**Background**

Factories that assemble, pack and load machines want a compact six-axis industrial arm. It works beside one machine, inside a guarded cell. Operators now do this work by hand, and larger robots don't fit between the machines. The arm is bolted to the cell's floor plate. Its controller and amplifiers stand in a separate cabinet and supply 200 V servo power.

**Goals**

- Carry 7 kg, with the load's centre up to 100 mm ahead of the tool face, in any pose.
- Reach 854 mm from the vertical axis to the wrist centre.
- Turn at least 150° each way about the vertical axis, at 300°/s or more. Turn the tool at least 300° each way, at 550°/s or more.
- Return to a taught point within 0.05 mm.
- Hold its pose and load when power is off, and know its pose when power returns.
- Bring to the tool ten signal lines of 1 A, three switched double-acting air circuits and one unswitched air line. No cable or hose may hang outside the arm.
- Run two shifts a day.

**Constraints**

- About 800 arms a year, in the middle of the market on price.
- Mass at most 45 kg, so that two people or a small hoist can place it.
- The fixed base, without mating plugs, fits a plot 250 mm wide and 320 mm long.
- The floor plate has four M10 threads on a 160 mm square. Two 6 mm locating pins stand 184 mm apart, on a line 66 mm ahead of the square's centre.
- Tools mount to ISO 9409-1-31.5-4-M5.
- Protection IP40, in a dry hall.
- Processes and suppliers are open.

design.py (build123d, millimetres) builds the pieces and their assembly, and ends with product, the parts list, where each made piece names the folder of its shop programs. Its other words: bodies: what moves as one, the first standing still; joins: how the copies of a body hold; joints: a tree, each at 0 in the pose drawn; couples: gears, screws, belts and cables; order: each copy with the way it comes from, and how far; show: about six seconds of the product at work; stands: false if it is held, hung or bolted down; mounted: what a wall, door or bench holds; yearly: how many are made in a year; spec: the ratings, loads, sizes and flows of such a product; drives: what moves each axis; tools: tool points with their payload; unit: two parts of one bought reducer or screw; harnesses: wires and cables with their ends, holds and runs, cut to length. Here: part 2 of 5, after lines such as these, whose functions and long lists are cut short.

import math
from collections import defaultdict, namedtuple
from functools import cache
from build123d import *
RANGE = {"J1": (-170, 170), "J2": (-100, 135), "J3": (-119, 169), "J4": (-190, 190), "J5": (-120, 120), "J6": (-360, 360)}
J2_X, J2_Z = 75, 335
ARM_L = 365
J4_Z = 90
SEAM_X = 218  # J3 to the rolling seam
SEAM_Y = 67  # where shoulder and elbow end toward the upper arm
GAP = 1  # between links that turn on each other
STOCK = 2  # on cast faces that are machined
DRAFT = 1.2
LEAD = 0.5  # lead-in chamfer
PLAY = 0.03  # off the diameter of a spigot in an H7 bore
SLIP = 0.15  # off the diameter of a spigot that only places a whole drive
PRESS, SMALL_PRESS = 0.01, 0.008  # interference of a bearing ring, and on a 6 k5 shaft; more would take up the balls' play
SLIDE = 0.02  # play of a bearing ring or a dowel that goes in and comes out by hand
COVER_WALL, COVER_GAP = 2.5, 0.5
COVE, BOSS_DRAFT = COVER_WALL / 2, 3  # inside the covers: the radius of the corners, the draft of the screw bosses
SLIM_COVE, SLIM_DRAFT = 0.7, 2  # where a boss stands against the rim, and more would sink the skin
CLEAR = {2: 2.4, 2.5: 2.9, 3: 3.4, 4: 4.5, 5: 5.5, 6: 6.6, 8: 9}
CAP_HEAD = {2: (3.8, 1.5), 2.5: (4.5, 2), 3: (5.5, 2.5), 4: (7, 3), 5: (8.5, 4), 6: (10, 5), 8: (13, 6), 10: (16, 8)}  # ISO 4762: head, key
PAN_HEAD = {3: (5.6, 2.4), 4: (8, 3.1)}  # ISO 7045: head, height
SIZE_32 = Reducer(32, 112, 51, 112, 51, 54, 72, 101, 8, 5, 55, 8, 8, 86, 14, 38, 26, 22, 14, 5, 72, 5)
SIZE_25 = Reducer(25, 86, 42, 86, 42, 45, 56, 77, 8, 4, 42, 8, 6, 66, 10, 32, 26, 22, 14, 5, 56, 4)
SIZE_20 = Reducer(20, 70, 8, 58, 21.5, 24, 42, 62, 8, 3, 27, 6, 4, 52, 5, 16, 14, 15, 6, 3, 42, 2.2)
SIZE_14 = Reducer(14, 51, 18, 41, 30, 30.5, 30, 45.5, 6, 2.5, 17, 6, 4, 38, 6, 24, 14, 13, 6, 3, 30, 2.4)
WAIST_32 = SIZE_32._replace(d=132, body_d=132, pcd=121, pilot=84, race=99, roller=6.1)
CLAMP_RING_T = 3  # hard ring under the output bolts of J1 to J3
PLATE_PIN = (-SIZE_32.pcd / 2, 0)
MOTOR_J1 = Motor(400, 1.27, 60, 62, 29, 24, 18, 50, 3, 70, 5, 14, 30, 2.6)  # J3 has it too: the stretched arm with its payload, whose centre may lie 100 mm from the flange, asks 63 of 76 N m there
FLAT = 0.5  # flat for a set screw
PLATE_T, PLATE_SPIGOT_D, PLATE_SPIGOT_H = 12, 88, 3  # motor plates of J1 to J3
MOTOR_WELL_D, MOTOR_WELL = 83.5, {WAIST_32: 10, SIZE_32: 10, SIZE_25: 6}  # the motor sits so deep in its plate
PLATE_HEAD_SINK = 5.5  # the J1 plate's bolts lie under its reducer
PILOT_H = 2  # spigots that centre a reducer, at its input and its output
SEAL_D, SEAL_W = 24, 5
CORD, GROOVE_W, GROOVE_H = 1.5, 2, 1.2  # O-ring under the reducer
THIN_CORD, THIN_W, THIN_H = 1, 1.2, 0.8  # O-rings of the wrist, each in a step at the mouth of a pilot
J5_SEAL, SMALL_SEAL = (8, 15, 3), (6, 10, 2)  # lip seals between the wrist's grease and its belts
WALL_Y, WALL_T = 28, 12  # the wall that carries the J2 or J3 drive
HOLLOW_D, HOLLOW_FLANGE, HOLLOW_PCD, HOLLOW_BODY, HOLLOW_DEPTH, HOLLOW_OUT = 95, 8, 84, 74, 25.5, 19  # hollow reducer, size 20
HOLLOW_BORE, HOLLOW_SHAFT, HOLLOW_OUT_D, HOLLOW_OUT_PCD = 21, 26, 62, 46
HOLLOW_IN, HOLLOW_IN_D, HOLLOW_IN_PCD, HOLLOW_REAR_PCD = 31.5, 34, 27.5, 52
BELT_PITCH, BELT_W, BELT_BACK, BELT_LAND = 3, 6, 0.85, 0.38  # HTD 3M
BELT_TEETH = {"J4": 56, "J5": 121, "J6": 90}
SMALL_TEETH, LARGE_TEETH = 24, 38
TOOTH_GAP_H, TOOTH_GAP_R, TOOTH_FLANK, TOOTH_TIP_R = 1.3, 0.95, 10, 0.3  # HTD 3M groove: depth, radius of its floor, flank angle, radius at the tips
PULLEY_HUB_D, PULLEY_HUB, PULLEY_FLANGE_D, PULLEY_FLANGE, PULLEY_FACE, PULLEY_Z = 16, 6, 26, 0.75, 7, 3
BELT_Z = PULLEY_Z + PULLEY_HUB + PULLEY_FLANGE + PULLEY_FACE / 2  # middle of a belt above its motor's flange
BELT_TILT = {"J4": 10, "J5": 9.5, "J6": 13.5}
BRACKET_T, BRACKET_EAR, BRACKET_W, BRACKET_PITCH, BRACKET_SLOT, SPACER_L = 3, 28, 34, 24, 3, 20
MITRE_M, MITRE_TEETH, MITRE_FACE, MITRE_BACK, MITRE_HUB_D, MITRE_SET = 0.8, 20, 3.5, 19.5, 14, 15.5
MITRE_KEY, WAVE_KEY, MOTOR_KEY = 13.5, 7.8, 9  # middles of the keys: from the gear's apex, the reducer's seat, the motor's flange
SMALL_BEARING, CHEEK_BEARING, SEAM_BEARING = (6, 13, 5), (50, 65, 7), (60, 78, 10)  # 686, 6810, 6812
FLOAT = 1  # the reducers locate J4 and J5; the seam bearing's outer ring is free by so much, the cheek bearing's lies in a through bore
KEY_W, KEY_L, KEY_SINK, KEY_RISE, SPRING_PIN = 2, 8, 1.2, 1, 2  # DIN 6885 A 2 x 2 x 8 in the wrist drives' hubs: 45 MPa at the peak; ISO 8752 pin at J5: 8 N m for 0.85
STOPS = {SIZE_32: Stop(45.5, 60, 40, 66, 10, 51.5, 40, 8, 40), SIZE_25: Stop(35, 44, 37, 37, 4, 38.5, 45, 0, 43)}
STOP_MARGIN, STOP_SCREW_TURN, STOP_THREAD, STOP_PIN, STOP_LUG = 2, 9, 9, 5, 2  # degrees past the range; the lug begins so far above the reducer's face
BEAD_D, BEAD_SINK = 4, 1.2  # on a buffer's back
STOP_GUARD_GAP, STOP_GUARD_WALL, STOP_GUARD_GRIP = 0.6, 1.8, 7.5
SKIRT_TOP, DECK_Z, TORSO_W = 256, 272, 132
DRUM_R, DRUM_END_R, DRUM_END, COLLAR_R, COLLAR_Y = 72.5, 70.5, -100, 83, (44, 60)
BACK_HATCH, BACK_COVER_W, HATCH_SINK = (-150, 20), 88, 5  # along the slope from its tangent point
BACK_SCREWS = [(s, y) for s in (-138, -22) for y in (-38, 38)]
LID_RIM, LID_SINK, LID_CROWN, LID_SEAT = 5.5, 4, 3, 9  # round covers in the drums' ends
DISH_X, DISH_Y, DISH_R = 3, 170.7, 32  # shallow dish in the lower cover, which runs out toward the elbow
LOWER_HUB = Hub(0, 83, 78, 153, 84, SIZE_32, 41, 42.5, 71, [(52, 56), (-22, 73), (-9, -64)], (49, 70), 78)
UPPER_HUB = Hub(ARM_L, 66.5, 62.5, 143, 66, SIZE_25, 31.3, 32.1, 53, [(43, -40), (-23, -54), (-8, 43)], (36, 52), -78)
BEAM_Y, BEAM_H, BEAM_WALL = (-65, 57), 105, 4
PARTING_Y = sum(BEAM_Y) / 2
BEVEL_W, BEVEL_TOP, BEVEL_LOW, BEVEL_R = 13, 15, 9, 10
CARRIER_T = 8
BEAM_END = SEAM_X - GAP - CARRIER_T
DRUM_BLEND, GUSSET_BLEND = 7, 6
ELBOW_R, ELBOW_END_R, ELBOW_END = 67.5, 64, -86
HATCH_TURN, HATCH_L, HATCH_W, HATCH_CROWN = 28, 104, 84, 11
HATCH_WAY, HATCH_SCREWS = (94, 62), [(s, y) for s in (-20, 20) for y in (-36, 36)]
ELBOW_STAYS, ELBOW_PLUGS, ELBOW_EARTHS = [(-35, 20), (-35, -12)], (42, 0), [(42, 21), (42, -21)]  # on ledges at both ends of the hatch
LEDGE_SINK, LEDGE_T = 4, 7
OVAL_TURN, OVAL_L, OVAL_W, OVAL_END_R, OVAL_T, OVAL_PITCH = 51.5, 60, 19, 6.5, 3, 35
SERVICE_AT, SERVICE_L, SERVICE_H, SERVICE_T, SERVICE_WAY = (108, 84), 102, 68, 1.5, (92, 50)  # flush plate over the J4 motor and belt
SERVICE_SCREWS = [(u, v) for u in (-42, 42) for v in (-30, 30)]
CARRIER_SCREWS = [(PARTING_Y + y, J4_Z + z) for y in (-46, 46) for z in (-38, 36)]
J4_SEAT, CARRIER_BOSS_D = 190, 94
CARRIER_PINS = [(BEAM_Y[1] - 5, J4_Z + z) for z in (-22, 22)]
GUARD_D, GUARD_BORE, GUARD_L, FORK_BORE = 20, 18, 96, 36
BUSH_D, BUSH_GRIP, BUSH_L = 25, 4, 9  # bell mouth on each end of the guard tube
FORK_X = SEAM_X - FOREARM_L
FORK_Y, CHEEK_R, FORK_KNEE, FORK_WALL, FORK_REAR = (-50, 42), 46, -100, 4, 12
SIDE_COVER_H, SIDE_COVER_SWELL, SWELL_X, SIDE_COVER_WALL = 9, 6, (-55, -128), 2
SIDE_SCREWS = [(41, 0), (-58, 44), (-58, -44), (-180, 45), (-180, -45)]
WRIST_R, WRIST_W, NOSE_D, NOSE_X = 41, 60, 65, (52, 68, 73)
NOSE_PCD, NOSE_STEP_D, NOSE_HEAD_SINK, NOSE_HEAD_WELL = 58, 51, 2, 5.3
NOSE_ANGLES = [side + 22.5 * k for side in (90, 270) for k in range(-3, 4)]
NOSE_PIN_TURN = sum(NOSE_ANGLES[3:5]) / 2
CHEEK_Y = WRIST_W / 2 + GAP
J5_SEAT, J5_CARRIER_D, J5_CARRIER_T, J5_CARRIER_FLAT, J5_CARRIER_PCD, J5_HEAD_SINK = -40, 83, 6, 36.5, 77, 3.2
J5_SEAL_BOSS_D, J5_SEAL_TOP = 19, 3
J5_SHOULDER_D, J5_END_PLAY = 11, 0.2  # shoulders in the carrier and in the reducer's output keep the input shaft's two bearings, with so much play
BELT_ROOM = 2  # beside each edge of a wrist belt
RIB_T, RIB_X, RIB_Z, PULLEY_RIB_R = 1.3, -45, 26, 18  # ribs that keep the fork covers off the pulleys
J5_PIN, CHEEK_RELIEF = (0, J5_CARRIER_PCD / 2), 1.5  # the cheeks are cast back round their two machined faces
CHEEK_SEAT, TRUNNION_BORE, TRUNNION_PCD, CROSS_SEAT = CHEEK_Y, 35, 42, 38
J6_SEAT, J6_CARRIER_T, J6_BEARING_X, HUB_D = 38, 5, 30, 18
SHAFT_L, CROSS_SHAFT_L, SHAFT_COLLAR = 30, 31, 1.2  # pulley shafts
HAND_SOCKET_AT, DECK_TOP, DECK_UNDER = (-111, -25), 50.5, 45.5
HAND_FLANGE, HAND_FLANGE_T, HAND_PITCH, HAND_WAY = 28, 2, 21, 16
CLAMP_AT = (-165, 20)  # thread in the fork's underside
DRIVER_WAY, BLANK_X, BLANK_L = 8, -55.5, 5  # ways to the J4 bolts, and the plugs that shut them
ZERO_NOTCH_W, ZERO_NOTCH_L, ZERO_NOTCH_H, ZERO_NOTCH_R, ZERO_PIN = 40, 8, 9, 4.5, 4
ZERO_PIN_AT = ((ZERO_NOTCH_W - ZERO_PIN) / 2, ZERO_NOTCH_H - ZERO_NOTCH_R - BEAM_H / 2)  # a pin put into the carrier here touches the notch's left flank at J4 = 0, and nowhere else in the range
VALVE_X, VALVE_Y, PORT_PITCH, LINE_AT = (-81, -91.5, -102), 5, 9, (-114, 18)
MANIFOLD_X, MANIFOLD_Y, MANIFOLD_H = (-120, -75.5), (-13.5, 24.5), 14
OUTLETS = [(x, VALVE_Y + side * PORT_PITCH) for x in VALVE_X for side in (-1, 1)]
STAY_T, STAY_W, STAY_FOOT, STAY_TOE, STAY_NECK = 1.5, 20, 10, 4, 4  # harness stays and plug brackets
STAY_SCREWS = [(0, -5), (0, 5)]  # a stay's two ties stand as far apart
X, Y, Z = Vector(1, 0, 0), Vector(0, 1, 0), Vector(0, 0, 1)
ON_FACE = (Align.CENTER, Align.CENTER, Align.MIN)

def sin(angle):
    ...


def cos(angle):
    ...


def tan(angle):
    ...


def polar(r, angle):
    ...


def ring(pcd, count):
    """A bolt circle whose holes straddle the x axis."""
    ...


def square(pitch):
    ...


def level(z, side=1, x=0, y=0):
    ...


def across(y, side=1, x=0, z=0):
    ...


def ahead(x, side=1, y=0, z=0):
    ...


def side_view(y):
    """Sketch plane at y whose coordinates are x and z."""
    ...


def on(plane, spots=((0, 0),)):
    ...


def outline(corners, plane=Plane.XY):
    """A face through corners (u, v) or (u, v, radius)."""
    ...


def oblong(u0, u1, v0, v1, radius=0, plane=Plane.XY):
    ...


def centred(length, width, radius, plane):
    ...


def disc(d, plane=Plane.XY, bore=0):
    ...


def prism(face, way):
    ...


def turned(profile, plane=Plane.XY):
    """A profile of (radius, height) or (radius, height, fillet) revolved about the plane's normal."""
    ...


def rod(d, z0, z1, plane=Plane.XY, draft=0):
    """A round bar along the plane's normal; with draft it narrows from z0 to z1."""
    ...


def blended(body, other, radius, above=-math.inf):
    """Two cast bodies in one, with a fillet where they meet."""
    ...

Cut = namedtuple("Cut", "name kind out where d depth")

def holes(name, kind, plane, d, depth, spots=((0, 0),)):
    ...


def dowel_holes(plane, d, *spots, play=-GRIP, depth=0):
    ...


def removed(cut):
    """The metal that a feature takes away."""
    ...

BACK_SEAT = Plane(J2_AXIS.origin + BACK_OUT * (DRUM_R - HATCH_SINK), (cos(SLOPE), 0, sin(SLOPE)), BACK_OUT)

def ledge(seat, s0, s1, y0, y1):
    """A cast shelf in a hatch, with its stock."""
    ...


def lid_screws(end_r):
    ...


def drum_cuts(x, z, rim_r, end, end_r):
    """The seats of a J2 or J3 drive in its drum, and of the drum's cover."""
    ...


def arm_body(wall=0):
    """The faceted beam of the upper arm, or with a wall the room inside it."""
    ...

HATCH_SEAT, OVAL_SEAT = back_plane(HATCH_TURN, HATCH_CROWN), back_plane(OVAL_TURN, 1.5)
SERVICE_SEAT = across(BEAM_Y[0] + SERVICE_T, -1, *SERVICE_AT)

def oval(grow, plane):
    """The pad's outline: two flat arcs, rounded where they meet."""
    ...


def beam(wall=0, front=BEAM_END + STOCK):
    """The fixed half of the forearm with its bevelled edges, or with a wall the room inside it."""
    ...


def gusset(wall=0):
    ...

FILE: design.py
@cache
def elbow_blank():
    drum = turned([(0, ELBOW_END), (ELBOW_END_R, ELBOW_END, 4), (ELBOW_R, PARTING_Y), (ELBOW_R - 1.5, SEAM_Y + STOCK), (0, SEAM_Y + STOCK)], across(0))
    return blended(blended(beam(), drum, DRUM_BLEND), gusset(), GUSSET_BLEND)


LEDGE_SCREWS = [*[(s + step, y) for s, y in ELBOW_STAYS for _, step in STAY_SCREWS], *[(ELBOW_PLUGS[0], ELBOW_PLUGS[1] + step) for _, step in STAY_SCREWS], *ELBOW_EARTHS]


@cache
def elbow_core():
    """The room for the J3 and J4 drives."""
    mouth, bore = ELBOW_END_R - LID_RIM - LID_SEAT, ELBOW_R - 6
    with BuildPart() as cup:  # carries the J3 drive and guides the harness round it
        add(turned([(PLATE_SPIGOT_D / 2 - STOCK, WALL_Y - WALL_T), (bore + 4, WALL_Y - WALL_T), (bore + 4, SEAM_Y), (bore - 0.2, SEAM_Y), (bore - 0.2, WALL_Y + STOCK), (PLATE_SPIGOT_D / 2 - STOCK, WALL_Y + STOCK)], across(0)))
        for z, y in ((30, WALL_Y + STOCK), (SIZE_32.d / 2 + 1.5, 0)):  # the harness's way out
            extrude(oblong(-38, 34, z, 80, 0, side_view(y)), amount=2 * SEAM_Y, dir=Y, mode=Mode.SUBTRACT)
    with BuildPart() as core:
        add(beam(BEAM_WALL, BEAM_END + 2 * STOCK))
        split(bisect_by=side_view(BEAM_Y[1] - BEAM_WALL - 1))  # the wall toward the upper arm is thicker
        add(gusset(BEAM_WALL + 0.5))
        for plane, length, width in ((HATCH_SEAT, HATCH_L, HATCH_W + 4), (OVAL_SEAT.offset(-6), OVAL_W, OVAL_L - 12)):
            extrude(oblong(-length / 2 - 4, length / 2 + 4, -width / 2 - 3, width / 2 + 3, 8, plane.offset(9)), amount=13.5, dir=-plane.z_dir, mode=Mode.SUBTRACT)
        add(turned([(0, ELBOW_END - STOCK), (mouth, ELBOW_END - STOCK), (mouth, ELBOW_END + 15), (ELBOW_END_R - 4.5, ELBOW_END + 22, 4), (bore + 1, PARTING_Y), (bore, SEAM_Y + 2 * STOCK), (0, SEAM_Y + 2 * STOCK)], across(0)))
        add(cup.part, mode=Mode.SUBTRACT)
        extrude(centred(*HATCH_WAY, 4, HATCH_SEAT.offset(HATCH_CROWN + STOCK)), amount=18, dir=-HATCH_SEAT.z_dir)
        add([ledge(HATCH_SEAT, -HATCH_L / 2 - 2, s + STAY_W / 2, y - 6, y + 6) for s, y in ELBOW_STAYS], mode=Mode.SUBTRACT)
        add(ledge(HATCH_SEAT, ELBOW_PLUGS[0] - 6, HATCH_L / 2, -HATCH_WAY[1] / 2 - 4, HATCH_WAY[1] / 2 + 4), mode=Mode.SUBTRACT)
        for spot in on(HATCH_SEAT, HATCH_SCREWS):
            add(rod(9.5, 0, -10, HATCH_SEAT.shift_origin(spot), 3), mode=Mode.SUBTRACT)
        for spot in on(SERVICE_SEAT, SERVICE_SCREWS):
            add(rod(8, 0, -7, SERVICE_SEAT.shift_origin(spot), 3), mode=Mode.SUBTRACT)
        for y, z in CARRIER_SCREWS:  # corner bosses
            (y0, y1), (z0, z1) = sorted((y - math.copysign(5.5, y), y + math.copysign(20, y))), sorted((z - math.copysign(5.5, z - J4_Z), z + math.copysign(20, z - J4_Z)))
            extrude(oblong(y0, y1, z0, z1, 5, ahead(BEAM_END - 16)), amount=24, dir=X, mode=Mode.SUBTRACT)
        for y, z in CARRIER_PINS:
            extrude(oblong(y - 4.5, y + 20, *sorted((z - math.copysign(4.5, z - J4_Z), z + math.copysign(20, z - J4_Z))), 4, ahead(BEAM_END - 12)), amount=24, dir=X, mode=Mode.SUBTRACT)
    return core.part


def elbow_cuts():
    front, length, width = ahead(BEAM_END), HATCH_L / 2 + COVER_GAP, HATCH_W / 2 + COVER_GAP
    return [
        *drum_cuts(0, 0, ELBOW_R, ELBOW_END, ELBOW_END_R),
        Cut("seat of the service plate", "pocket", -Y, [centred(SERVICE_L + 2 * COVER_GAP, SERVICE_H + 2 * COVER_GAP, 7.5, SERVICE_SEAT)], 12, SERVICE_T + 0.5),
        Cut("way to the J4 motor", "pocket", -Y, [centred(*SERVICE_WAY, 6.5, SERVICE_SEAT.offset(-3))], 12, 3),
        holes("threads for the service plate", "tap", SERVICE_SEAT, 3, 8, SERVICE_SCREWS),
        Cut("face for the J4 carrier", "face", X, [oblong(BEAM_Y[0] - 1, BEAM_Y[1] + 1, J4_Z - BEAM_H / 2 - 1, J4_Z + BEAM_H / 2 + 1, 0, front)], 0, STOCK + 0.5),
        holes("room for the J4 reducer", "sink", ahead(BEAM_END, 1, 0, J4_Z), HOLLOW_D + 2, BEAM_END - J4_SEAT + HOLLOW_FLANGE + 1),
        dowel_holes(front, 4, *CARRIER_PINS, depth=8),
        holes("threads for the carrier", "tap", front, 5, 12, CARRIER_SCREWS),
        Cut("seat of the elbow cover", "pocket", HATCH_SEAT.z_dir, [oblong(-length, length, -width, width, 11 + COVER_GAP, HATCH_SEAT)], 20, HATCH_CROWN + 0.5),
        holes("threads for the elbow cover", "tap", HATCH_SEAT, 4, 7.5, HATCH_SCREWS),
        Cut("ledges in the hatch", "pocket", HATCH_SEAT.z_dir, [centred(HATCH_WAY[0] + 1, HATCH_WAY[1] + 1, 4.5, HATCH_SEAT.offset(-LEDGE_SINK))], 8, LEDGE_SINK),
        holes("threads in the ledges", "tap", HATCH_SEAT.offset(-LEDGE_SINK), 4, LEDGE_T + 2, LEDGE_SCREWS),
        Cut("seat of the oval pad", "pocket", OVAL_SEAT.z_dir, [oval(0.3, OVAL_SEAT)], 12, 2),
        holes("threads for the pad", "tap", OVAL_SEAT, 4, 6.5, [(0, side * OVAL_PITCH / 2) for side in (-1, 1)]),
    ]


def make_elbow_housing():
    with BuildPart() as housing:
        add(elbow_blank())
        add(elbow_core(), mode=Mode.SUBTRACT)
        for cut in elbow_cuts():
            add(removed(cut), mode=Mode.SUBTRACT)
    return housing.part


# ================================================================ fork
def belt_span(joint):
    """Distance between the pulleys of a belt."""
    driven = LARGE_TEETH if joint == "J4" else SMALL_TEETH
    straight, step = (BELT_TEETH[joint] - (driven + SMALL_TEETH) / 2) * BELT_PITCH, (driven - SMALL_TEETH) * BELT_PITCH / math.tau
    return (straight + math.sqrt(straight ** 2 - 8 * step ** 2)) / 4


J5_MOTOR_AT, J6_MOTOR_AT = polar(belt_span("J5"), 180 - BELT_TILT["J5"]), polar(belt_span("J6"), 180 + BELT_TILT["J6"])
BELT_RISE = SHAFT_COLLAR + PULLEY_FLANGE + PULLEY_FACE / 2  # middle of a belt above the foot of the pulley shaft's collar
J5_MOTOR_Y, J6_MOTOR_Y = J5_SEAT - J5_CARRIER_T - BELT_RISE + BELT_Z, CROSS_SEAT + BELT_RISE - BELT_Z
J5_EARS = [(J5_MOTOR_AT[0] - BRACKET_EAR, J5_MOTOR_AT[1] + side * BRACKET_PITCH / 2) for side in (-1, 1)]
J6_EARS = [(J6_MOTOR_AT[0] + BRACKET_EAR, J6_MOTOR_AT[1] + side * BRACKET_PITCH / 2) for side in (-1, 1)]
FORK_STAY, FORK_EARTH = (-138, 21, -17.5), (-140, 21, -29.5)  # ledge on the floor
FORK_STAY_SEAT = Plane(FORK_STAY, -Z, Y)


def fork_section(y, inset=0, rear=FORK_X):
    """The side outline of the fork and its covers: level at the seam, tapering to the round of the cheeks."""
    lean = math.degrees(math.atan((BEAM_H / 2 - CHEEK_R) / -FORK_KNEE))
    r, high = CHEEK_R - inset, BEAM_H / 2 - inset
    x, z = polar(r, 90 - lean)
    knee = x - (high - z) / tan(lean)
    with BuildSketch() as sketch:
        with BuildLine():
            Polyline((x, z), (knee, high), (rear, high), (rear, -high), (knee, -high), (x, -z))
            ThreePointArc((x, -z), (r, 0), (x, z))
        make_face()
        fillet(sketch.vertices().filter_by_position(Axis.X, knee - 1, knee + 1), 600 - inset)
    return side_view(y) * sketch.face()


def fork_body(wall, rear, past):
    with BuildPart() as body:
        loft([fork_section(y, wall + abs(y - PARTING_Y) * tan(DRAFT), rear + abs(y - PARTING_Y) * tan(DRAFT)) for y in (FORK_Y[0] - past, PARTING_Y, FORK_Y[1] + past)], ruled=True)
    return body.part


def fork_blank():
    return fork_body(0, FORK_X - STOCK - 1, STOCK)


def notch(wall=0):
    """What the wrist sweeps between the cheeks; the nose stops against its ends."""
    swing, half, r = RANGE["J5"][1] + 1, CHEEK_Y + CHEEK_RELIEF + wall, NOSE_D / 2 + 1.5 + wall
    with BuildPart() as room:
        add(rod(2 * (WRIST_R + 2 + wall), -half, half, across(0)))
        extrude(outline([(0, 0), polar(75, -swing), (60, -65), (60, 65), polar(75, swing)], side_view(-half)), amount=2 * half, dir=Y)
        for side in (-1, 1):
            way = Plane((0, 0, 0), Y, (cos(swing), 0, side * sin(swing)))
            with BuildPart(mode=Mode.PRIVATE) as neck:
                add(rod(2 * r, 0, 85, way))
                for edge in (-1, 1):
                    extrude(oblong(edge * half, edge * (r + 1), -r, r, 0, way), amount=NOSE_X[0] - 3 - wall, dir=way.z_dir, mode=Mode.SUBTRACT)
            add(neck.part)
    return room.part


@cache
def fork_core():
    """The notch, and behind it the room for the wrist motors and the valves."""
    y0, y1 = FORK_Y[0] - 2 * STOCK, FORK_Y[1] + 2 * STOCK
    x, y, z = FORK_STAY
    with BuildPart() as core:
        add(fork_body(FORK_WALL, FORK_X + FORK_REAR + STOCK - 1, 2 * STOCK))
        extrude(oblong(-48, 60, -60, 60, 0, side_view(y0)), amount=y1 - y0, dir=Y, mode=Mode.SUBTRACT)
        add(notch(FORK_WALL), mode=Mode.SUBTRACT)
        for u, v in SIDE_SCREWS[1:]:  # bosses for the covers
            for start in (y0, y1 - 16):
                extrude(oblong(u - 5, u + 12, *sorted((v - math.copysign(4.5, v), v * 1.5)), 4, side_view(start)), amount=16, dir=Y, mode=Mode.SUBTRACT)
        extrude(oblong(FORK_X, J5_EARS[0][0] + 5.5, J5_EARS[0][1] - 6, 60, 4, side_view(J5_MOTOR_Y - STOCK)), amount=11, dir=Y, mode=Mode.SUBTRACT)  # ledges for the motor plates
        extrude(oblong(J6_EARS[0][0] - 5.5, -40, -60, J6_EARS[1][1] + 6, 4, side_view(J6_MOTOR_Y + STOCK)), amount=9, dir=-Y, mode=Mode.SUBTRACT)
        extrude(oblong(x - STAY_W / 2, x + STAY_W / 2, -60, z + 5, 4, side_view(y + STOCK)), amount=10, dir=-Y, mode=Mode.SUBTRACT)
        extrude(oblong(MANIFOLD_X[0] - 4, -60, MANIFOLD_Y[0] - 3, y1 + 1, 0, level(DECK_UNDER - 1.5)), amount=10, dir=Z, mode=Mode.SUBTRACT)  # pad over the manifold
        extrude(centred(HAND_PITCH + 5.5, HAND_PITCH + 5.5, 2.5, level(DECK_UNDER, 1, *HAND_SOCKET_AT)), amount=10, dir=Z, mode=Mode.SUBTRACT)  # boss of the hand socket, short of the J5 motor plate
        extrude(oblong(FORK_X, CLAMP_AT[0] + 5, CLAMP_AT[1] - 5, CLAMP_AT[1] + 5, 4, level(-BEAM_H / 2)), amount=11, dir=Z, mode=Mode.SUBTRACT)
        add([rod(DRIVER_WAY + 6, BLANK_X - BLANK_L - 1, -40, ahead(0, 1, *spot)) for spot in ring(HOLLOW_OUT_PCD, 8)], mode=Mode.SUBTRACT)  # bosses of the blanking plugs
        add(notch())
        add([rod(2 * WRIST_R + 6, CHEEK_Y + STOCK, CHEEK_Y - STOCK, across(0, side), 45) for side in (-1, 1)], mode=Mode.SUBTRACT)  # bevelled pads on the cheeks
        add([rod(SIZE_20.d - 2 * STOCK, y0, 0, across(0)), rod(CHEEK_BEARING[1] - 4 - 2 * STOCK, 0, y1, across(0))])
        extrude(j5_carrier_outline(1 - STOCK, side_view(y0)), amount=J5_SEAT - STOCK - y0, dir=Y)  # the carrier's seat is cored, so that the cheek freezes evenly
    return core.part


def j5_carrier_outline(grow, plane):
    with BuildSketch() as sketch:
        Circle(J5_CARRIER_D / 2 + grow)
        with Locations((J5_CARRIER_FLAT + grow, 0)):
            Rectangle(20, J5_CARRIER_D, align=(Align.MIN, Align.CENTER), mode=Mode.SUBTRACT)
        if grow:
            fillet(sketch.vertices().filter_by_position(Axis.X, 0, J5_CARRIER_D), 6.5)
    return plane * sketch.face()


def fork_cuts():
    right, left = FORK_Y
    rear, deck = ahead(FORK_X, -1), level(DECK_TOP)
    j5_way, j6_way = J5_MOTOR_Y - BELT_Z + BELT_W / 2 + BELT_ROOM, J6_MOTOR_Y + BELT_Z - BELT_W / 2 - BELT_ROOM

    def plate_seat(x, z, y, side):
        return [oblong(*sorted((x + side * 8, x + side * reach)), z - half, z + half, 4.5, side_view(y)) for reach, half in ((BRACKET_EAR + 8.5, BRACKET_W / 2 + 0.5), (BRACKET_EAR, 22))]

    def belt_way(y, tilt):
        return oblong(-75, 0, -15, 15, 6.5, side_view(y)).rotate(Axis.Y, tilt)

    def sides(y):
        return [oblong(FORK_X - 4, CHEEK_R + 1, -BEAM_H / 2, BEAM_H / 2, 0, side_view(y))]

    return [
        Cut("right side", "face", -Y, sides(right), 0, STOCK + 0.5),
        Cut("seat of the J5 carrier", "pocket", -Y, [j5_carrier_outline(1.1, side_view(J5_SEAT))], 12, J5_SEAT - right),
        Cut("way of the J5 belt", "pocket", -Y, [belt_way(j5_way, BELT_TILT["J5"])], 12, j5_way - right),
        holes("seat of the J5 reducer", "bore", side_view(J5_SEAT), SIZE_20.d, -J5_SEAT - CHEEK_Y + 1),
        holes("inner face of the right cheek", "back", side_view(-CHEEK_Y), 2 * WRIST_R + 3, STOCK + 1),
        Cut("seat of the J5 motor plate", "pocket", -Y, plate_seat(*J5_MOTOR_AT, J5_MOTOR_Y, -1), 8, J5_MOTOR_Y - right),
        holes("threads for the carrier", "tap", side_view(J5_SEAT), 3, 7, ring(J5_CARRIER_PCD, 4)),
        dowel_holes(side_view(J5_SEAT), SIZE_20.pin, J5_PIN, play=SLIDE),
        holes("threads for the J5 motor plate", "tap", side_view(J5_MOTOR_Y), 4, 10.5, J5_EARS),
        holes("threads for the right cover", "tap", side_view(right), 3, 7, SIDE_SCREWS),
        Cut("left side", "face", Y, sides(left), 0, STOCK + 0.5),
        Cut("way of the J6 belt", "pocket", Y, [belt_way(j6_way, -BELT_TILT["J6"])], 12, left - j6_way),
        holes("seat of the cheek bearing", "bore", across(left), CHEEK_BEARING[1] + SLIDE, left - CHEEK_Y + 1),
        holes("inner face of the left cheek", "back", across(CHEEK_Y), 2 * WRIST_R + 3, STOCK + 1),
        Cut("seat of the J6 motor plate", "pocket", Y, plate_seat(*J6_MOTOR_AT, J6_MOTOR_Y, 1), 8, left - J6_MOTOR_Y),
        Cut("seat of the manifold", "pocket", Y, [oblong(MANIFOLD_X[0] - 12, MANIFOLD_X[1] + 7, DECK_UNDER - 16, DECK_UNDER, 6.5, side_view(MANIFOLD_Y[0] - 0.5))], 12, left - MANIFOLD_Y[0] + 0.5),
        Cut("ledge of the stay", "pocket", Y, [oblong(-9, 20, -STAY_W / 2 - 3, STAY_W / 2 + 3, 6.5, FORK_STAY_SEAT)], 12, STOCK + 0.5),
        Cut("threads for the J6 motor plate", "tap", Y, on(side_view(J6_MOTOR_Y), J6_EARS), 4, 10.5),
        Cut("threads for the stay and the earth screw", "tap", Y, [*on(FORK_STAY_SEAT, STAY_SCREWS), Vector(FORK_EARTH)], 4, 9.5),
        Cut("threads for the left cover", "tap", Y, on(side_view(left), SIDE_SCREWS), 3, 7),
        Cut("face at the seam", "face", -X, [oblong(right - 1, left + 1, -BEAM_H / 2 - 1, BEAM_H / 2 + 1, 0, ahead(FORK_X))], 0, STOCK + 1.5),
        holes("pilot for the J4 shaft", "bore", rear, SEAM_BEARING[0] + 4, 2),
        Cut("notch for the zero pin", "pocket", -X, [oblong(-ZERO_NOTCH_W / 2, ZERO_NOTCH_W / 2, -BEAM_H / 2 - 6, ZERO_NOTCH_H - BEAM_H / 2, ZERO_NOTCH_R, ahead(FORK_X + ZERO_NOTCH_L))], 8, ZERO_NOTCH_L),
        holes("way of the harness", "sink", rear, FORK_BORE, FORK_REAR + STOCK + 2),
        holes("seat of the bolt heads", "back", ahead(FORK_X + FORK_REAR, -1), HOLLOW_OUT_PCD + 8, STOCK + 1),
        holes("holes for the J4 bolts", "drill", rear, CLEAR[4], FORK_REAR + STOCK + 1, ring(HOLLOW_OUT_PCD, 8)),
        dowel_holes(rear.offset(-PILOT_H), 4, (HOLLOW_OUT_PCD / 2, 0), play=SLIDE),
        holes("driver's ways to the J4 bolts", "sink", ahead(8 - WRIST_R), DRIVER_WAY, 34, ring(HOLLOW_OUT_PCD, 8)),
        Cut("deck for the outlets", "pocket", Z, [oblong(HAND_SOCKET_AT[0] - 16, VALVE_X[0] + 7, HAND_SOCKET_AT[1] - 16, LINE_AT[1] + 8, 8.5, deck)], 12, 2.5),
        holes("holes for the air outlets", "drill", deck, CLEAR[5], DECK_TOP - DECK_UNDER + 1, [*OUTLETS, LINE_AT]),
        holes("way of the hand socket", "drill", deck, HAND_WAY, DECK_TOP - DECK_UNDER + 0.5, [HAND_SOCKET_AT]),
        holes("threads for the hand socket", "tap", level(DECK_TOP, 1, *HAND_SOCKET_AT), 3, DECK_TOP - DECK_UNDER + 2.5, square(HAND_PITCH)),
        holes("threads for the user's bracket", "tap", level(BEAM_H / 2), 5, 8, [(FORK_X + 7, y) for y in (-18, 18)]),
        Cut("thread for a cable clamp", "tap", -Z, [Vector(*CLAMP_AT, -BEAM_H / 2)], 4, 7),
    ]


def make_fork():
    with BuildPart() as fork:
        add(fork_blank())
        add(fork_core(), mode=Mode.SUBTRACT)
        for cut in fork_cuts():
            add(removed(cut), mode=Mode.SUBTRACT)
    return fork.part


# ================================================================ wrist body
def wrist_blank():
    half, front = WRIST_W / 2 + STOCK + 1, NOSE_X[0] + STOCK + 0.3
    with BuildPart() as blank:
        add(turned([(0, 0), (NOSE_D / 2, 0), (NOSE_D / 2, front - 0.5), (SIZE_14.d / 2, front), (0, front)], ahead(0)))
        add(turned([(0, -half), (WRIST_R - 0.7, -half, 5), (WRIST_R, 0), (WRIST_R - 0.7, half, 5), (0, half)], across(0)))
    return blank.part


def wrist_core():
    """The crossing bores for the reducers and the mitre gears."""
    half, face = WRIST_W / 2 + 2 * STOCK, J5_SEAT + SIZE_20.length
    with BuildPart() as core:
        add(turned([(0, -half), (SIZE_20.body_d / 2 - 1, -half), (SIZE_20.body_d / 2 - 1, face - 2 - STOCK, 3), (6, face - 2 - STOCK), (6, face + 4 + STOCK), (TRUNNION_BORE / 2 - STOCK, face + 4 + STOCK, 3),
                    (TRUNNION_BORE / 2 - STOCK, half), (0, half)], across(0)))
        add(turned([(0, 0), (8, 0), (8, J6_SEAT - J6_CARRIER_T - 1), (SIZE_14.d / 2 - STOCK, J6_SEAT - J6_CARRIER_T - 1, 3), (SIZE_14.d / 2 - STOCK, NOSE_X[0] + 2 * STOCK), (0, NOSE_X[0] + 2 * STOCK)], ahead(0)))
    return core.part


def wrist_cuts():
    half, face, nose = WRIST_W / 2, J5_SEAT + SIZE_20.length, ahead(NOSE_X[0])
    return [
        Cut("right side", "face", -Y, [oblong(-WRIST_R, NOSE_X[0] + 3, -WRIST_R, WRIST_R, 0, side_view(-half))], 0, STOCK + 1.5),
        holes("room for the J5 reducer", "sink", side_view(-half), SIZE_20.body_d + 2, half + face - 2),
        holes("pilot for the J5 output", "bore", side_view(face - 2), SIZE_20.out_d, 2),
        holes("holes for the J5 screws", "drill", side_view(face), CLEAR[SIZE_20.out_screw], 5, ring(SIZE_20.out_pcd, SIZE_20.out_screws)),
        dowel_holes(side_view(face), SIZE_20.pin, *output_pins(SIZE_20), play=SLIDE, depth=5),
        Cut("left side", "face", Y, [oblong(-WRIST_R, NOSE_X[0] + 3, -WRIST_R, WRIST_R, 0, side_view(half))], 0, STOCK + 1.5),
        holes("step for the O-ring", "sink", across(half), TRUNNION_BORE + 2 * THIN_W, THIN_H),
        holes("seat of the trunnion", "bore", across(half), TRUNNION_BORE, half - face - 4),
        holes("threads for the trunnion", "tap", across(half), 3, 7, ring(TRUNNION_PCD, 4)),
        Cut("face of the nose", "face", X, [oblong(-half - 1, half + 1, -NOSE_D / 2 - 1, NOSE_D / 2 + 1, 0, nose)], 0, STOCK + 0.5),
        holes("step for the O-ring", "sink", nose, SIZE_14.d + 2 * THIN_W, THIN_H),
        holes("seat of the J6 reducer", "bore", nose, SIZE_14.d, NOSE_X[0] - J6_SEAT + J6_CARRIER_T + 0.5),
        holes("way of the J6 shaft", "sink", nose, HUB_D + 2, NOSE_X[0] - 13),
        holes("threads for the nose ring", "tap", nose, 2.5, 7, [polar(NOSE_PCD / 2, turn) for turn in NOSE_ANGLES]),
        dowel_holes(nose, 2.5, polar(NOSE_PCD / 2, NOSE_PIN_TURN)),
    ]


def make_wrist_body():
    with BuildPart() as wrist:
        add(wrist_blank())
        add(wrist_core(), mode=Mode.SUBTRACT)
        for cut in wrist_cuts():
            add(removed(cut), mode=Mode.SUBTRACT)
    return wrist.part


# ================================================================ moulded covers
Cover = namedtuple("Cover", "seat screws thread floor")  # floor: plastic under the screw heads
COVERS = {
    "Shoulder drum cover": Cover(seat := across(DRUM_END + LID_SINK, -1, J2_X, J2_Z), on(seat, lid_screws(DRUM_END_R)), 4, 2),
    "Shoulder back cover": Cover(BACK_SEAT, on(BACK_SEAT, BACK_SCREWS), 4, 2),
    "Lower arm cover": Cover(across(LOWER_HUB.seat), on(side_view(LOWER_HUB.seat), LOWER_HUB.screws), 4, 2),
    "Upper arm cover": Cover(across(UPPER_HUB.seat, 1, 0, ARM_L), on(across(UPPER_HUB.seat, -1, 0, ARM_L), UPPER_HUB.screws), 4, 2),
    "Elbow drum cover": Cover(seat := across(ELBOW_END + LID_SINK, -1), on(seat, lid_screws(ELBOW_END_R)), 4, 2),
    "Elbow cover": Cover(HATCH_SEAT, on(HATCH_SEAT, HATCH_SCREWS), 4, 2),
    "Right fork cover": Cover(across(FORK_Y[0], -1), on(side_view(FORK_Y[0]), SIDE_SCREWS), 3, 2),
    "Left fork cover": Cover(across(FORK_Y[1]), on(side_view(FORK_Y[1]), SIDE_SCREWS), 3, 2),
}


def creases(room):
    """The sharp edges of a cover's room above its seat."""
    normals = defaultdict(list)
    for face in room.faces():
        for edge in face.edges():
            normals[edge].append(face.normal_at(edge @ 0.5))
    return [edge for edge, ways in normals.items() if ways[0].get_angle(ways[-1]) > 25 and max((edge @ t).Z for t in (0, 0.5, 1)) > 0]


def shell(name, outside, inside, cove=0, ribs=(), draft=BOSS_DRAFT, tight=None):
    """A cover, standing on its seat: its skin less its room, with a boss, a well and a hole at each screw.
    A deep room's corners are rounded by cove, except at the boss of a screw that stands tight under the sloping skin."""
    seat, screws, thread, floor = COVERS[name]
    well = PAN_HEAD[thread][0] + 1
    spots = [Plane(seat.to_local_coords(spot)) for spot in screws]
    bosses = [rod(well + 3.4, -2, 30, spot, -draft) for spot in spots]
    with BuildPart() as hollow:
        add(seat.location.inverse() * inside)
        add([boss for k, boss in enumerate(bosses) if k != tight], mode=Mode.SUBTRACT)
    *nooks, main = hollow.solids().sort_by(SortBy.VOLUME)  # nooks lie behind bosses that stand in a corner
    with BuildPart() as room:
        add(main)
        if cove:
            fillet(creases(room), cove)
        if tight is not None:
            add(bosses[tight], mode=Mode.SUBTRACT)
    with BuildPart() as cover:
        add(seat.location.inverse() * outside)
        add([room.part, *nooks], mode=Mode.SUBTRACT)
        for rib in ribs:
            add(rib)
        add([rod(well, floor, 30, spot, -BOSS_DRAFT) for spot in spots], mode=Mode.SUBTRACT)
        add([rod(CLEAR[thread], -1, floor + 1, spot) for spot in spots], mode=Mode.SUBTRACT)
    return cover.part

def drum_cover(name, end_r):
    def dome(r, low, edge):
        with BuildPart() as cap:
            with BuildSketch(Plane.XZ):
                with BuildLine():
                    Polyline((0, edge + LID_CROWN), (0, low), (r, low), (r - 0.2, edge))
                    TangentArc((0, edge + LID_CROWN), (r - 0.2, edge), tangent=(1, 0))
                make_face()
            revolve(axis=Axis.Z)
        return COVERS[name].seat * cap.solid()

    return shell(name, dome(end_r - LID_RIM, 0, LID_SINK), dome(end_r - LID_RIM - COVER_WALL, -1, LID_SINK - COVER_WALL))


def make_shoulder_drum_cover():
    return drum_cover("Shoulder drum cover", DRUM_END_R)


def make_elbow_drum_cover():
    return drum_cover("Elbow drum cover", ELBOW_END_R)


def hatch_patch(skins, seat, s0, s1, half, radius, wall=0):
    """What a drafted frame on a seat cuts out of a link's skin."""
    rims = [oblong(s0 + inset, s1 - inset, inset - half, half - inset, radius - inset, seat.offset(height)) for inset, height in ((wall, -wall), (wall + 0.4, HATCH_CROWN + 1))]
    with BuildPart() as patch:
        add(skins)
        loft(rims, ruled=True, mode=Mode.INTERSECT)
    return patch.part


def make_shoulder_back_cover():
    def back(wall):
        r, s0, s1 = DRUM_R - 0.6 - wall, BACK_HATCH[0] - 5, BACK_HATCH[1] + 20
        top = r - DRUM_R + HATCH_SINK
        side = Plane(BACK_SEAT.origin - Y * TORSO_W / 2, BACK_SEAT.x_dir, -Y)
        return prism(outline([(s0, -20), (s1, -20), (s1, top - (s1 - r * tan(12)) * tan(24)), (r * tan(12), top, r), (s0, top)], side), Y * TORSO_W)

    return shell("Shoulder back cover", *[hatch_patch(back(wall), BACK_SEAT, *BACK_HATCH, BACK_COVER_W / 2, 12, wall) for wall in (0, COVER_WALL)])


def make_elbow_cover():
    return shell("Elbow cover", *[hatch_patch(beam(wall), HATCH_SEAT, -HATCH_L / 2, HATCH_L / 2, HATCH_W / 2, 11, wall) for wall in (0, COVER_WALL)], SLIM_COVE, draft=SLIM_DRAFT)


def arm_cover(name, hub, **corners):
    def patch(wall):
        with BuildPart() as cap:
            add(arm_body(wall))
            add(rod(2 * (hub.cover_r - wall), -wall, 25, COVERS[name].seat, DRAFT), mode=Mode.INTERSECT)
            if hub == LOWER_HUB:
                loft([oblong(DISH_X - r, DISH_X + r, -r, 3 * r, r - 1, side_view(DISH_Y - wall + rise)) for r, rise in ((DISH_R + wall / 6, 0), (DISH_R + 15 + wall / 6, 5))], ruled=True, mode=Mode.SUBTRACT)
        return cap.part

    return shell(name, patch(0), patch(COVER_WALL), **corners)


def make_lower_arm_cover():
    return arm_cover("Lower arm cover", LOWER_HUB, cove=COVE, draft=SLIM_DRAFT, tight=2)


def make_upper_arm_cover():
    return arm_cover("Upper arm cover", UPPER_HUB, cove=SLIM_COVE, draft=SLIM_DRAFT, tight=1)


def fork_cover_ribs(side):
    """Two that stand on the cheek beside the belt; on the right also a half ring round the pulley, 0.3 over the J5 carrier."""
    top, low, lean = SIDE_COVER_H - SIDE_COVER_WALL / 2, FORK_Y[0] - J5_SEAT + J5_CARRIER_T + 0.3, 0.12
    with BuildPart() as ribs:
        if side < 0:
            add(turned([(PULLEY_RIB_R + lean, low), (PULLEY_RIB_R + RIB_T - lean, low), (PULLEY_RIB_R + RIB_T, top), (PULLEY_RIB_R, top)]))
            split(bisect_by=Plane((0, 0, 0), z_dir=(1, 0, tan(DRAFT))))
        for edge in (-1, 1):
            loft([centred(RIB_T - 2 * inset, 10 - 2 * inset, 0, level(height, 1, RIB_X, edge * (RIB_Z + 5))) for height, inset in ((0, lean), (top, 0))])
    return ribs.solids()


def fork_cover(name):
    seat = COVERS[name].seat
    y, side = seat.origin.Y, seat.z_dir.Y
    lean, crest = abs(y - PARTING_Y) * tan(DRAFT), SIDE_COVER_H + SIDE_COVER_SWELL

    def patch(wall):
        rims = [(-wall, wall), (3 - wall / 2, wall + 0.2), (crest + 1 - wall, 15 + wall / 2)]  # height, inset: a rim, then the bevel
        plan = [(60, -5), (60, SIDE_COVER_H - wall), (SWELL_X[0], SIDE_COVER_H - wall, 120), (SWELL_X[1], crest - wall, 120), (FORK_X - 5, crest - wall), (FORK_X - 5, -5)]
        with BuildPart() as cap:
            loft([fork_section(y + side * height, lean + inset, FORK_X + wall + (height + wall) * tan(3)) for height, inset in rims], ruled=True)
            extrude(outline([(x, y + side * height, *radius) for x, height, *radius in plan], level(-BEAM_H)), amount=2 * BEAM_H, dir=Z, mode=Mode.INTERSECT)
        return cap.part

    return shell(name, patch(0), patch(SIDE_COVER_WALL), SIDE_COVER_WALL / 2, fork_cover_ribs(side), tight=0)


def make_right_fork_cover():
    return fork_cover("Right fork cover")


def make_left_fork_cover():
    return fork_cover("Left fork cover")


# ================================================================ turned and milled pieces
def bored(profile, cuts):
    """A turned piece with its holes."""
    with BuildPart() as piece:
        revolve(outline(profile, Plane.XZ), Axis.Z)
        for cut in cuts:
            add(removed(cut), mode=Mode.SUBTRACT)
    return piece.part


def stepped(outside, inside, edge=LEAD):
    """The profile of a turned piece from its steps (diameter, from, to), each outer corner chamfered."""
    corners = [(d / 2, z) for d, *ends in outside for z in ends] + [(d / 2, z) for d, *ends in inside[::-1] for z in ends[::-1]]
    profile = []
    for before, corner, after in zip(corners[-1:] + corners, corners, corners[1:] + corners):
        come, go = Vector(corner) - Vector(before), Vector(after) - Vector(corner)
        size = min(edge, 0.4 * come.length, 0.4 * go.length)
        if corner[0] and come.cross(go).Z > 0:
            profile += [tuple(Vector(corner) + way.normalized() * size)[:2] for way in (-come, go)]
        else:
            profile.append(corner)
    return profile


def motor_plate_profile(gear):
    well = MOTOR_WELL[gear]
    pilot, face = well + MOTOR_J1.pilot_h + 0.5, well + PLATE_T
    top = face + PILOT_H
    rim = [(gear.d, PLATE_SPIGOT_H, face)] if gear.size == 32 else [(SIZE_32.d, PLATE_SPIGOT_H, PLATE_T), (gear.d, PLATE_T, face)]
    return stepped([(PLATE_SPIGOT_D - SLIP, 0, PLATE_SPIGOT_H), *rim, (gear.pilot - PLAY, face, top)],
                   [(MOTOR_WELL_D, 0, well), (MOTOR_J1.pilot, well, pilot), (SEAL_D - 4, pilot, top - SEAL_W), (SEAL_D, top - SEAL_W, top)])


def motor_plate_cuts(gear):
    groove, face = gear.pilot + 0.8, level(MOTOR_WELL[gear] + PLATE_T)
    cuts = [holes("threads for the motor", "tap", level(MOTOR_WELL[gear], -1), MOTOR_J1.screw, 7.3, ring(MOTOR_J1.pcd, 4)),
            holes("bolt holes", "drill", face, CLEAR[SIZE_32.screw], face.origin.Z - PLATE_SPIGOT_H + 0.5, ring(SIZE_32.pcd, SIZE_32.screws)),
            dowel_holes(face, SIZE_32.pin, PLATE_PIN, depth=face.origin.Z - PLATE_SPIGOT_H + 0.5),
            Cut("O-ring groove", "groove", Z, [disc(groove + 2 * GROOVE_W, face.offset(-GROOVE_H), groove)], GROOVE_W, GROOVE_H)]
    if gear != SIZE_32:
        cuts += [holes("threads for the reducer", "tap", face, gear.screw, 15 if gear == WAIST_32 else PLATE_T + 1.5, ring(gear.pcd, gear.screws)), dowel_holes(face, gear.screw, polar(gear.pcd / 2, 90))]
    if gear == WAIST_32:
        cuts += [holes("counterbores", "sink", face, 9, PLATE_HEAD_SINK, ring(SIZE_32.pcd, SIZE_32.screws))]
    return cuts


def make_waist_motor_plate():
    """Between motor and reducer at J1."""
    return bored(motor_plate_profile(WAIST_32), motor_plate_cuts(WAIST_32))


def make_large_motor_plate():
    """Between motor and reducer at J2."""
    return bored(motor_plate_profile(SIZE_32), motor_plate_cuts(SIZE_32))


def make_elbow_motor_plate():
    """Between motor and reducer at J3."""
    return bored(motor_plate_profile(SIZE_25), motor_plate_cuts(SIZE_25))


def clamp_ring(gear, bore):
    """Spreads the output bolts' preload over the casting, to 160 MPa at most."""
    with BuildPart() as clamp:
        Cylinder((gear.out_pcd + CAP_HEAD[gear.out_screw][0]) / 2, CLAMP_RING_T, align=ON_FACE)
        Hole(bore / 2)
        with Locations(*ring(gear.out_pcd, gear.out_screws)):
            Hole(CLEAR[gear.out_screw] / 2)
    return clamp.part


def make_large_clamp_ring():
    return clamp_ring(SIZE_32, 38)


def make_elbow_clamp_ring():
    return clamp_ring(SIZE_25, 26)


def stop_sector(gear, z):
    """A stop's outline, about the X axis."""
    stop = STOPS[gear]
    outer, inner = [Edge.make_three_point_arc(*[(*polar(r, turn * stop.span / 2), z) for turn in (-1, 0, 1)]) for r in (stop.outer, stop.inner)]
    return Face(Wire([outer, Edge.make_line(outer @ 1, inner @ 1), inner, Edge.make_line(inner @ 0, outer @ 0)]))


def stop_screws(gear):
    return [polar(STOPS[gear].screw_r, side * STOP_SCREW_TURN) for side in (-1, 1)]


def stop_cuts(gear):
    stop = STOPS[gear]
    top, beads = level(stop.height), [Vector((stop.inner + stop.outer) / 2, -side * BEAD_SINK).rotate(Axis.Z, side * stop.span / 2) for side in (-1, 1)]
    return [holes("screw holes", "drill", top, CLEAR[gear.screw], stop.height + 0.5, stop_screws(gear)),
            holes("grooves for the buffers' beads", "drill", top, BEAD_D, stop.height + 0.5, beads),
            *[holes("counterbores", "sink", top, CAP_HEAD[gear.screw][0] + 0.5, stop.sink, stop_screws(gear))] * bool(stop.sink),
            dowel_holes(level(0, -1), STOP_PIN, (gear.pcd / 2, 0), play=SLIDE)]


def stop_block(gear):
    """At the drive's peak its dowel takes 8.2 kN (J3: 4.5) of the 15 that it bears, and a screw 4 kN, under its preload."""
    with BuildPart() as block:
        extrude(stop_sector(gear, 0), amount=STOPS[gear].height, dir=Z)
        for cut in stop_cuts(gear):
            add(removed(cut), mode=Mode.SUBTRACT)
    return block.part


def stop_buffer(gear):
    """Covers an end of its stop; its bead is slid into the groove there, and bonded."""
    stop = STOPS[gear]
    with BuildPart() as buffer:
        with BuildSketch():
            with Locations((-(stop.inner + stop.outer) / 2, 0)):
                Circle(stop.outer)
                Circle(stop.inner, mode=Mode.SUBTRACT)
            Rectangle(stop.outer, stop.buffer, align=(Align.CENTER, Align.MIN), mode=Mode.INTERSECT)
            with Locations((0, -BEAD_SINK)):
                Circle(BEAD_D / 2)
        extrude(amount=stop.height)
    return buffer.part


def make_stop_buffer():
    return stop_buffer(SIZE_32)


def make_elbow_stop_buffer():
    return stop_buffer(SIZE_25)


def stop_guard(gear):
    """A smooth drum between the stop and the rolling harness. It is pressed on the reducer up to its three tabs, and the stop overhangs it."""
    stop, wall, grip = STOPS[gear], STOP_GUARD_WALL, STOP_GUARD_GRIP
    seat, room, lean = gear.d / 2 - 0.06, stop.outer + STOP_GUARD_GAP, stop.guard * tan(0.55)
    with BuildPart() as guard:
        revolve(outline([(seat, 0), (seat, LEAD - grip), (seat + LEAD, -grip), (seat + wall - 0.6, -grip), (seat + wall, -wall - 0.5), (room + wall - 1, -wall), (room + wall, 0),
                         (room + wall - lean, stop.guard), (room + lean, stop.guard), (room, 0)], Plane.XZ), Axis.Z)
        with PolarLocations((seat + room) / 2 - 0.5, 3, 90, 270):
            Box(room - seat + 2, 5, STOP_LUG / 2, align=ON_FACE)
    return guard.part


def make_j2_stop_guard():
    return stop_guard(SIZE_32)


def make_j3_stop_guard():
    return stop_guard(SIZE_25)


def make_j2_stop():
    return stop_block(SIZE_32)


def make_j3_stop():
    return stop_block(SIZE_25)


def j4_carrier_outline(plane):
    (y0, y1), high = BEAM_Y, BEAM_H / 2
    edge = high - (PARTING_Y - y0 - BEVEL_W) * tan(DRAFT)
    return outline([(y1, high - BEVEL_TOP, BEVEL_R), (y1 - BEVEL_W, edge, BEVEL_R), (PARTING_Y, high), (y0 + BEVEL_W, edge, BEVEL_R), (y0, high - BEVEL_TOP, BEVEL_R),
                    (y0, BEVEL_LOW - high, BEVEL_R), (y0 + BEVEL_W, -edge, BEVEL_R), (PARTING_Y, -high), (y1 - BEVEL_W, -edge, BEVEL_R), (y1, BEVEL_LOW - high, BEVEL_R)], plane)


def j4_carrier_cuts():
    front, rear, length = level(CARRIER_T), level(J4_SEAT - BEAM_END, -1), CARRIER_T + BEAM_END - J4_SEAT
    screws, pins = [[(y, z - J4_Z) for y, z in spots] for spots in (CARRIER_SCREWS, CARRIER_PINS)]
    return [holes("seat of the seam bearing", "bore", front, SEAM_BEARING[1] + SLIDE, SEAM_BEARING[2] + GAP + FLOAT),
            holes("pilot of the reducer", "bore", front, HOLLOW_BODY, length + 0.5),
            holes("screw holes", "drill", front, CLEAR[5], CARRIER_T + 0.5, screws),
            holes("counterbores", "sink", front, 9.5, 5.2, screws),
            dowel_holes(front, 4, *pins, play=SLIDE, depth=CARRIER_T + 0.5),
            holes("hole for the zero pin", "ream", front, ZERO_PIN + SLIDE, 5, [ZERO_PIN_AT]),
            holes("threads for the reducer", "tap", rear.rotated((0, 0, BELT_TILT["J4"])), 3, 9, ring(HOLLOW_PCD, 12)),
            dowel_holes(rear.rotated((0, 0, BELT_TILT["J4"])), 3, (-HOLLOW_PCD / 2, 0))]


def make_j4_carrier():
    """Closes the elbow housing at the seam and carries the J4 drive."""
    with BuildPart() as carrier:
        extrude(j4_carrier_outline(Plane.XY), amount=CARRIER_T, dir=Z)
        extrude(disc(CARRIER_BOSS_D), amount=BEAM_END - J4_SEAT, dir=-Z)
        for cut in j4_carrier_cuts():
            add(removed(cut), mode=Mode.SUBTRACT)
    return carrier.part


J4_OUT = J4_SEAT - HOLLOW_FLANGE + HOLLOW_OUT
J4_SHAFT_L = SEAM_X + PILOT_H - J4_OUT


def j4_shaft_profile():
    collar = J4_SHAFT_L - PILOT_H - 2 * GAP
    return stepped([(SEAM_BEARING[0] + PRESS, 0, collar), (SEAM_BEARING[0] + 4 - PLAY, collar, J4_SHAFT_L)], [(HOLLOW_SHAFT + 2, 0, 2), (GUARD_D + 0.1, 2, J4_SHAFT_L)])


def j4_shaft_cuts():
    return [holes("bolt holes", "drill", level(J4_SHAFT_L), CLEAR[4], J4_SHAFT_L + 0.5, ring(HOLLOW_OUT_PCD, 8)),
            dowel_holes(level(J4_SHAFT_L), 4, (HOLLOW_OUT_PCD / 2, 0), depth=J4_SHAFT_L + 0.5),
            holes("threads for jacking screws", "tap", level(J4_SHAFT_L), 5, J4_SHAFT_L + 1.5, [polar(HOLLOW_OUT_PCD / 2, turn) for turn in (90, 270)])]


def make_j4_shaft():
    """Runs in the seam bearing, between the J4 reducer and the fork."""
    return bored(j4_shaft_profile(), j4_shaft_cuts())


def make_guard_tube():
    """Keeps the harness off the spinning bore of the J4 reducer."""
    with BuildPart() as guard:
        Cylinder(GUARD_D / 2, GUARD_L, align=ON_FACE)
        Hole(GUARD_BORE / 2)
    return guard.part


def guard_bush_profile():
    r, seat, throat = BUSH_D / 2, GUARD_D / 2 - 0.05, GUARD_BORE / 2 - 0.2
    return [(r - 0.3, -BUSH_GRIP), (r, 0.3 - BUSH_GRIP), (r, BUSH_L - BUSH_GRIP - 0.3), (r - 0.3, BUSH_L - BUSH_GRIP), (throat + 2.5, BUSH_L - BUSH_GRIP), (throat + 1, BUSH_L - BUSH_GRIP - 1), (throat, 1), (throat, 0),
            (seat, 0), (seat, 0.3 - BUSH_GRIP), (seat + 0.3, -BUSH_GRIP)]


def make_guard_bush():
    """Hides a sawn end of the guard tube from the wires."""
    return bored(guard_bush_profile(), [])


def pulley_d(teeth):
    return round(teeth * BELT_PITCH / math.pi - 2 * BELT_LAND, 2)


def tooth_gap(teeth):
    """The line of one HTD groove on the X axis: tip round, flank, floor, flank, tip round."""
    rim, normal, along = pulley_d(teeth) / 2, Vector(-sin(TOOTH_FLANK), cos(TOOTH_FLANK)), Vector(cos(TOOTH_FLANK), sin(TOOTH_FLANK))
    foot = Vector(rim - TOOTH_GAP_H + TOOTH_GAP_R, 0) + normal * TOOTH_GAP_R
    beside = foot + normal * TOOTH_TIP_R
    tip = beside + along * (math.sqrt((rim - TOOTH_TIP_R) ** 2 - beside.dot(normal) ** 2) - beside.dot(along))
    upper = [foot, tip - normal * TOOTH_TIP_R, tip + (tip.normalized() - normal).normalized() * TOOTH_TIP_R, tip.normalized() * rim]
    lower = [Vector(point.X, -point.Y) for point in upper[::-1]]
    return [Edge.make_three_point_arc(*lower[:3]), Edge.make_line(*lower[2:]), Edge.make_three_point_arc(lower[3], (rim - TOOTH_GAP_H, 0), foot),
            Edge.make_line(*upper[:2]), Edge.make_three_point_arc(*upper[1:])]


def tooth_gaps(teeth, z0, z1):
    groove = tooth_gap(teeth)
    mouth = Wire.make_polygon([groove[-1] @ 1, (groove[-1] @ 1) * 1.05, (groove[0] @ 0) * 1.05, groove[0] @ 0], close=False)
    gap = prism(level(z0) * Face(Wire([*groove, *mouth.edges()])), Z * (z1 - z0))
    with BuildPart() as gaps:
        with PolarLocations(0, teeth):
            add(gap)
    return gaps.part


def j4_pulley_profile():
    top = PULLEY_FLANGE + PULLEY_FACE
    return stepped([(HOLLOW_IN_D + 6, -PILOT_H, PULLEY_FLANGE), (pulley_d(LARGE_TEETH), PULLEY_FLANGE, top)], [(HOLLOW_IN_D, -PILOT_H, 0), (HOLLOW_BORE + 0.5, 0, top)], 0.3)


def j4_pulley_cuts():
    return [holes("screw holes", "drill", level(PULLEY_FLANGE + PULLEY_FACE), CLEAR[3], PULLEY_FLANGE + PULLEY_FACE + 0.5, ring(HOLLOW_IN_PCD, 6))]


def make_j4_pulley():
    """On the hollow input of the J4 reducer."""
    with BuildPart() as pulley:
        add(bored(j4_pulley_profile(), j4_pulley_cuts()))
        add(tooth_gaps(LARGE_TEETH, PULLEY_FLANGE, PULLEY_FLANGE + PULLEY_FACE), mode=Mode.SUBTRACT)
    return pulley.part


def flat(z0, z1):
    """A flat for a set screw on a 6 mm shaft."""
    return Cut("flat", "groove", X, [oblong(-6, 6, z0, z1, 0, ahead(SMALL_BEARING[0] / 2 - FLAT))], z1 - z0, FLAT + 0.1)


def keyway(d, z, side=1):
    """The seat of a key in a shaft, a quarter turn from the flat."""
    with BuildSketch(across(side * (d / 2 - KEY_SINK), side, 0, z)) as floor:
        SlotOverall(KEY_L, KEY_W, rotation=90)
    return Cut("keyway", "keyway", Y * side, [floor.sketch.face()], KEY_W, KEY_SINK + 0.1)


def hub_keyway(bore, length):
    return prism(oblong(-KEY_W / 2, KEY_W / 2, 0, bore / 2 + KEY_RISE), Z * length)


def pulley_shaft_profile(length):
    flange = -SHAFT_COLLAR - PULLEY_FLANGE
    return stepped([(pulley_d(SMALL_TEETH), flange - PULLEY_FACE, flange), (PULLEY_FLANGE_D, flange, 0.4 - SHAFT_COLLAR), (8, 0.4 - SHAFT_COLLAR, 0), (SMALL_BEARING[0] + SMALL_PRESS, 0, length)],
                   [(0, flange - PULLEY_FACE, length)], 0.3)


def pulley_shaft_cuts():
    return [holes("hole for the pin", "drill", ahead(SMALL_BEARING[0] / 2, 1, 0, J5_CARRIER_T + set_screw_z(SIZE_20)), SPRING_PIN, SMALL_BEARING[0] + 0.5)]


def cross_shaft_cuts():
    return [flat(CROSS_SEAT - MITRE_SET - 2, CROSS_SEAT - MITRE_SET + 2), keyway(SMALL_BEARING[0], CROSS_SEAT - MITRE_KEY, -1)]


def toothed_shaft(length, cuts):
    flange = -SHAFT_COLLAR - PULLEY_FLANGE
    with BuildPart() as shaft:
        add(bored(pulley_shaft_profile(length), cuts))
        add(tooth_gaps(SMALL_TEETH, flange - PULLEY_FACE, flange), mode=Mode.SUBTRACT)
    return shaft.part


def make_pulley_shaft():
    """Input of J5, in one with its pulley."""
    return toothed_shaft(SHAFT_L, pulley_shaft_cuts())


def make_cross_shaft():
    """From the J6 belt to the mitre gears, in one with its pulley."""
    return toothed_shaft(CROSS_SHAFT_L, cross_shaft_cuts())


def j5_carrier_profile():
    seat, seal = SMALL_BEARING[2] - J5_CARRIER_T, J5_SEAL_TOP - J5_SEAL[2]
    return stepped([(J5_CARRIER_D, -J5_CARRIER_T, 0), (SIZE_20.pilot - PLAY, 0, PILOT_H), (J5_SEAL_BOSS_D, PILOT_H, J5_SEAL_TOP)],
                   [(SMALL_BEARING[1] - PRESS, -J5_CARRIER_T, seat), (J5_SHOULDER_D, seat, seal), (J5_SEAL[1], seal, J5_SEAL_TOP)], 0.3)


def j5_carrier_cuts():
    outside, spots = level(-J5_CARRIER_T, -1), ring(SIZE_20.pcd, SIZE_20.screws)
    return [Cut("flat that clears the cover screw", "groove", Z, [oblong(J5_CARRIER_FLAT, J5_CARRIER_FLAT + 12, -28, 28, 0, level(-J5_CARRIER_T - 0.5))], 12, J5_CARRIER_T + 0.5),
            dowel_holes(level(0), SIZE_20.pin, housing_pin(SIZE_20), (J5_PIN[0], -J5_PIN[1])),
            holes("screw holes", "drill", outside, CLEAR[3], J5_CARRIER_T + 0.5, ring(J5_CARRIER_PCD, 4) + spots),
            holes("counterbores", "sink", outside, 6, J5_HEAD_SINK, spots)]


def make_j5_carrier():
    """Holds the J5 reducer with its input bearing and seal in the right cheek."""
    return bored(j5_carrier_profile(), j5_carrier_cuts())


TRUNNION_TOP, TRUNNION_SEAT = CHEEK_SEAT + CHEEK_BEARING[2] + 0.9, WRIST_W / 2 + 4.5
SEAL_SEAT = MITRE_BACK + SMALL_BEARING[2] + 0.5 + SMALL_SEAL[2]


def sealed_bore(second, end):
    """Seats of a mitre gear's bearing, of the lip seal behind it, and of the shaft's second bearing, which slides in."""
    (_, seat, width), seal = SMALL_BEARING, SMALL_SEAL[1]
    return [(seat - PRESS, MITRE_BACK, MITRE_BACK + width), (seal, MITRE_BACK + width, SEAL_SEAT), (seal - 1, SEAL_SEAT, second), (seat + SLIDE, second, end)]


def trunnion_profile():
    side, lip = WRIST_W / 2, CHEEK_SEAT + CHEEK_BEARING[2]
    return stepped([(HUB_D, MITRE_BACK, side - 4), (TRUNNION_BORE - PLAY, side - 4, side), (CHEEK_BEARING[0] + PRESS, side, lip), (CHEEK_BEARING[0] + 3, lip, TRUNNION_TOP)],
                   [*sealed_bore(CROSS_SEAT - SMALL_BEARING[2], CROSS_SEAT), (PULLEY_FLANGE_D + 3, CROSS_SEAT, TRUNNION_TOP)], 0.3)
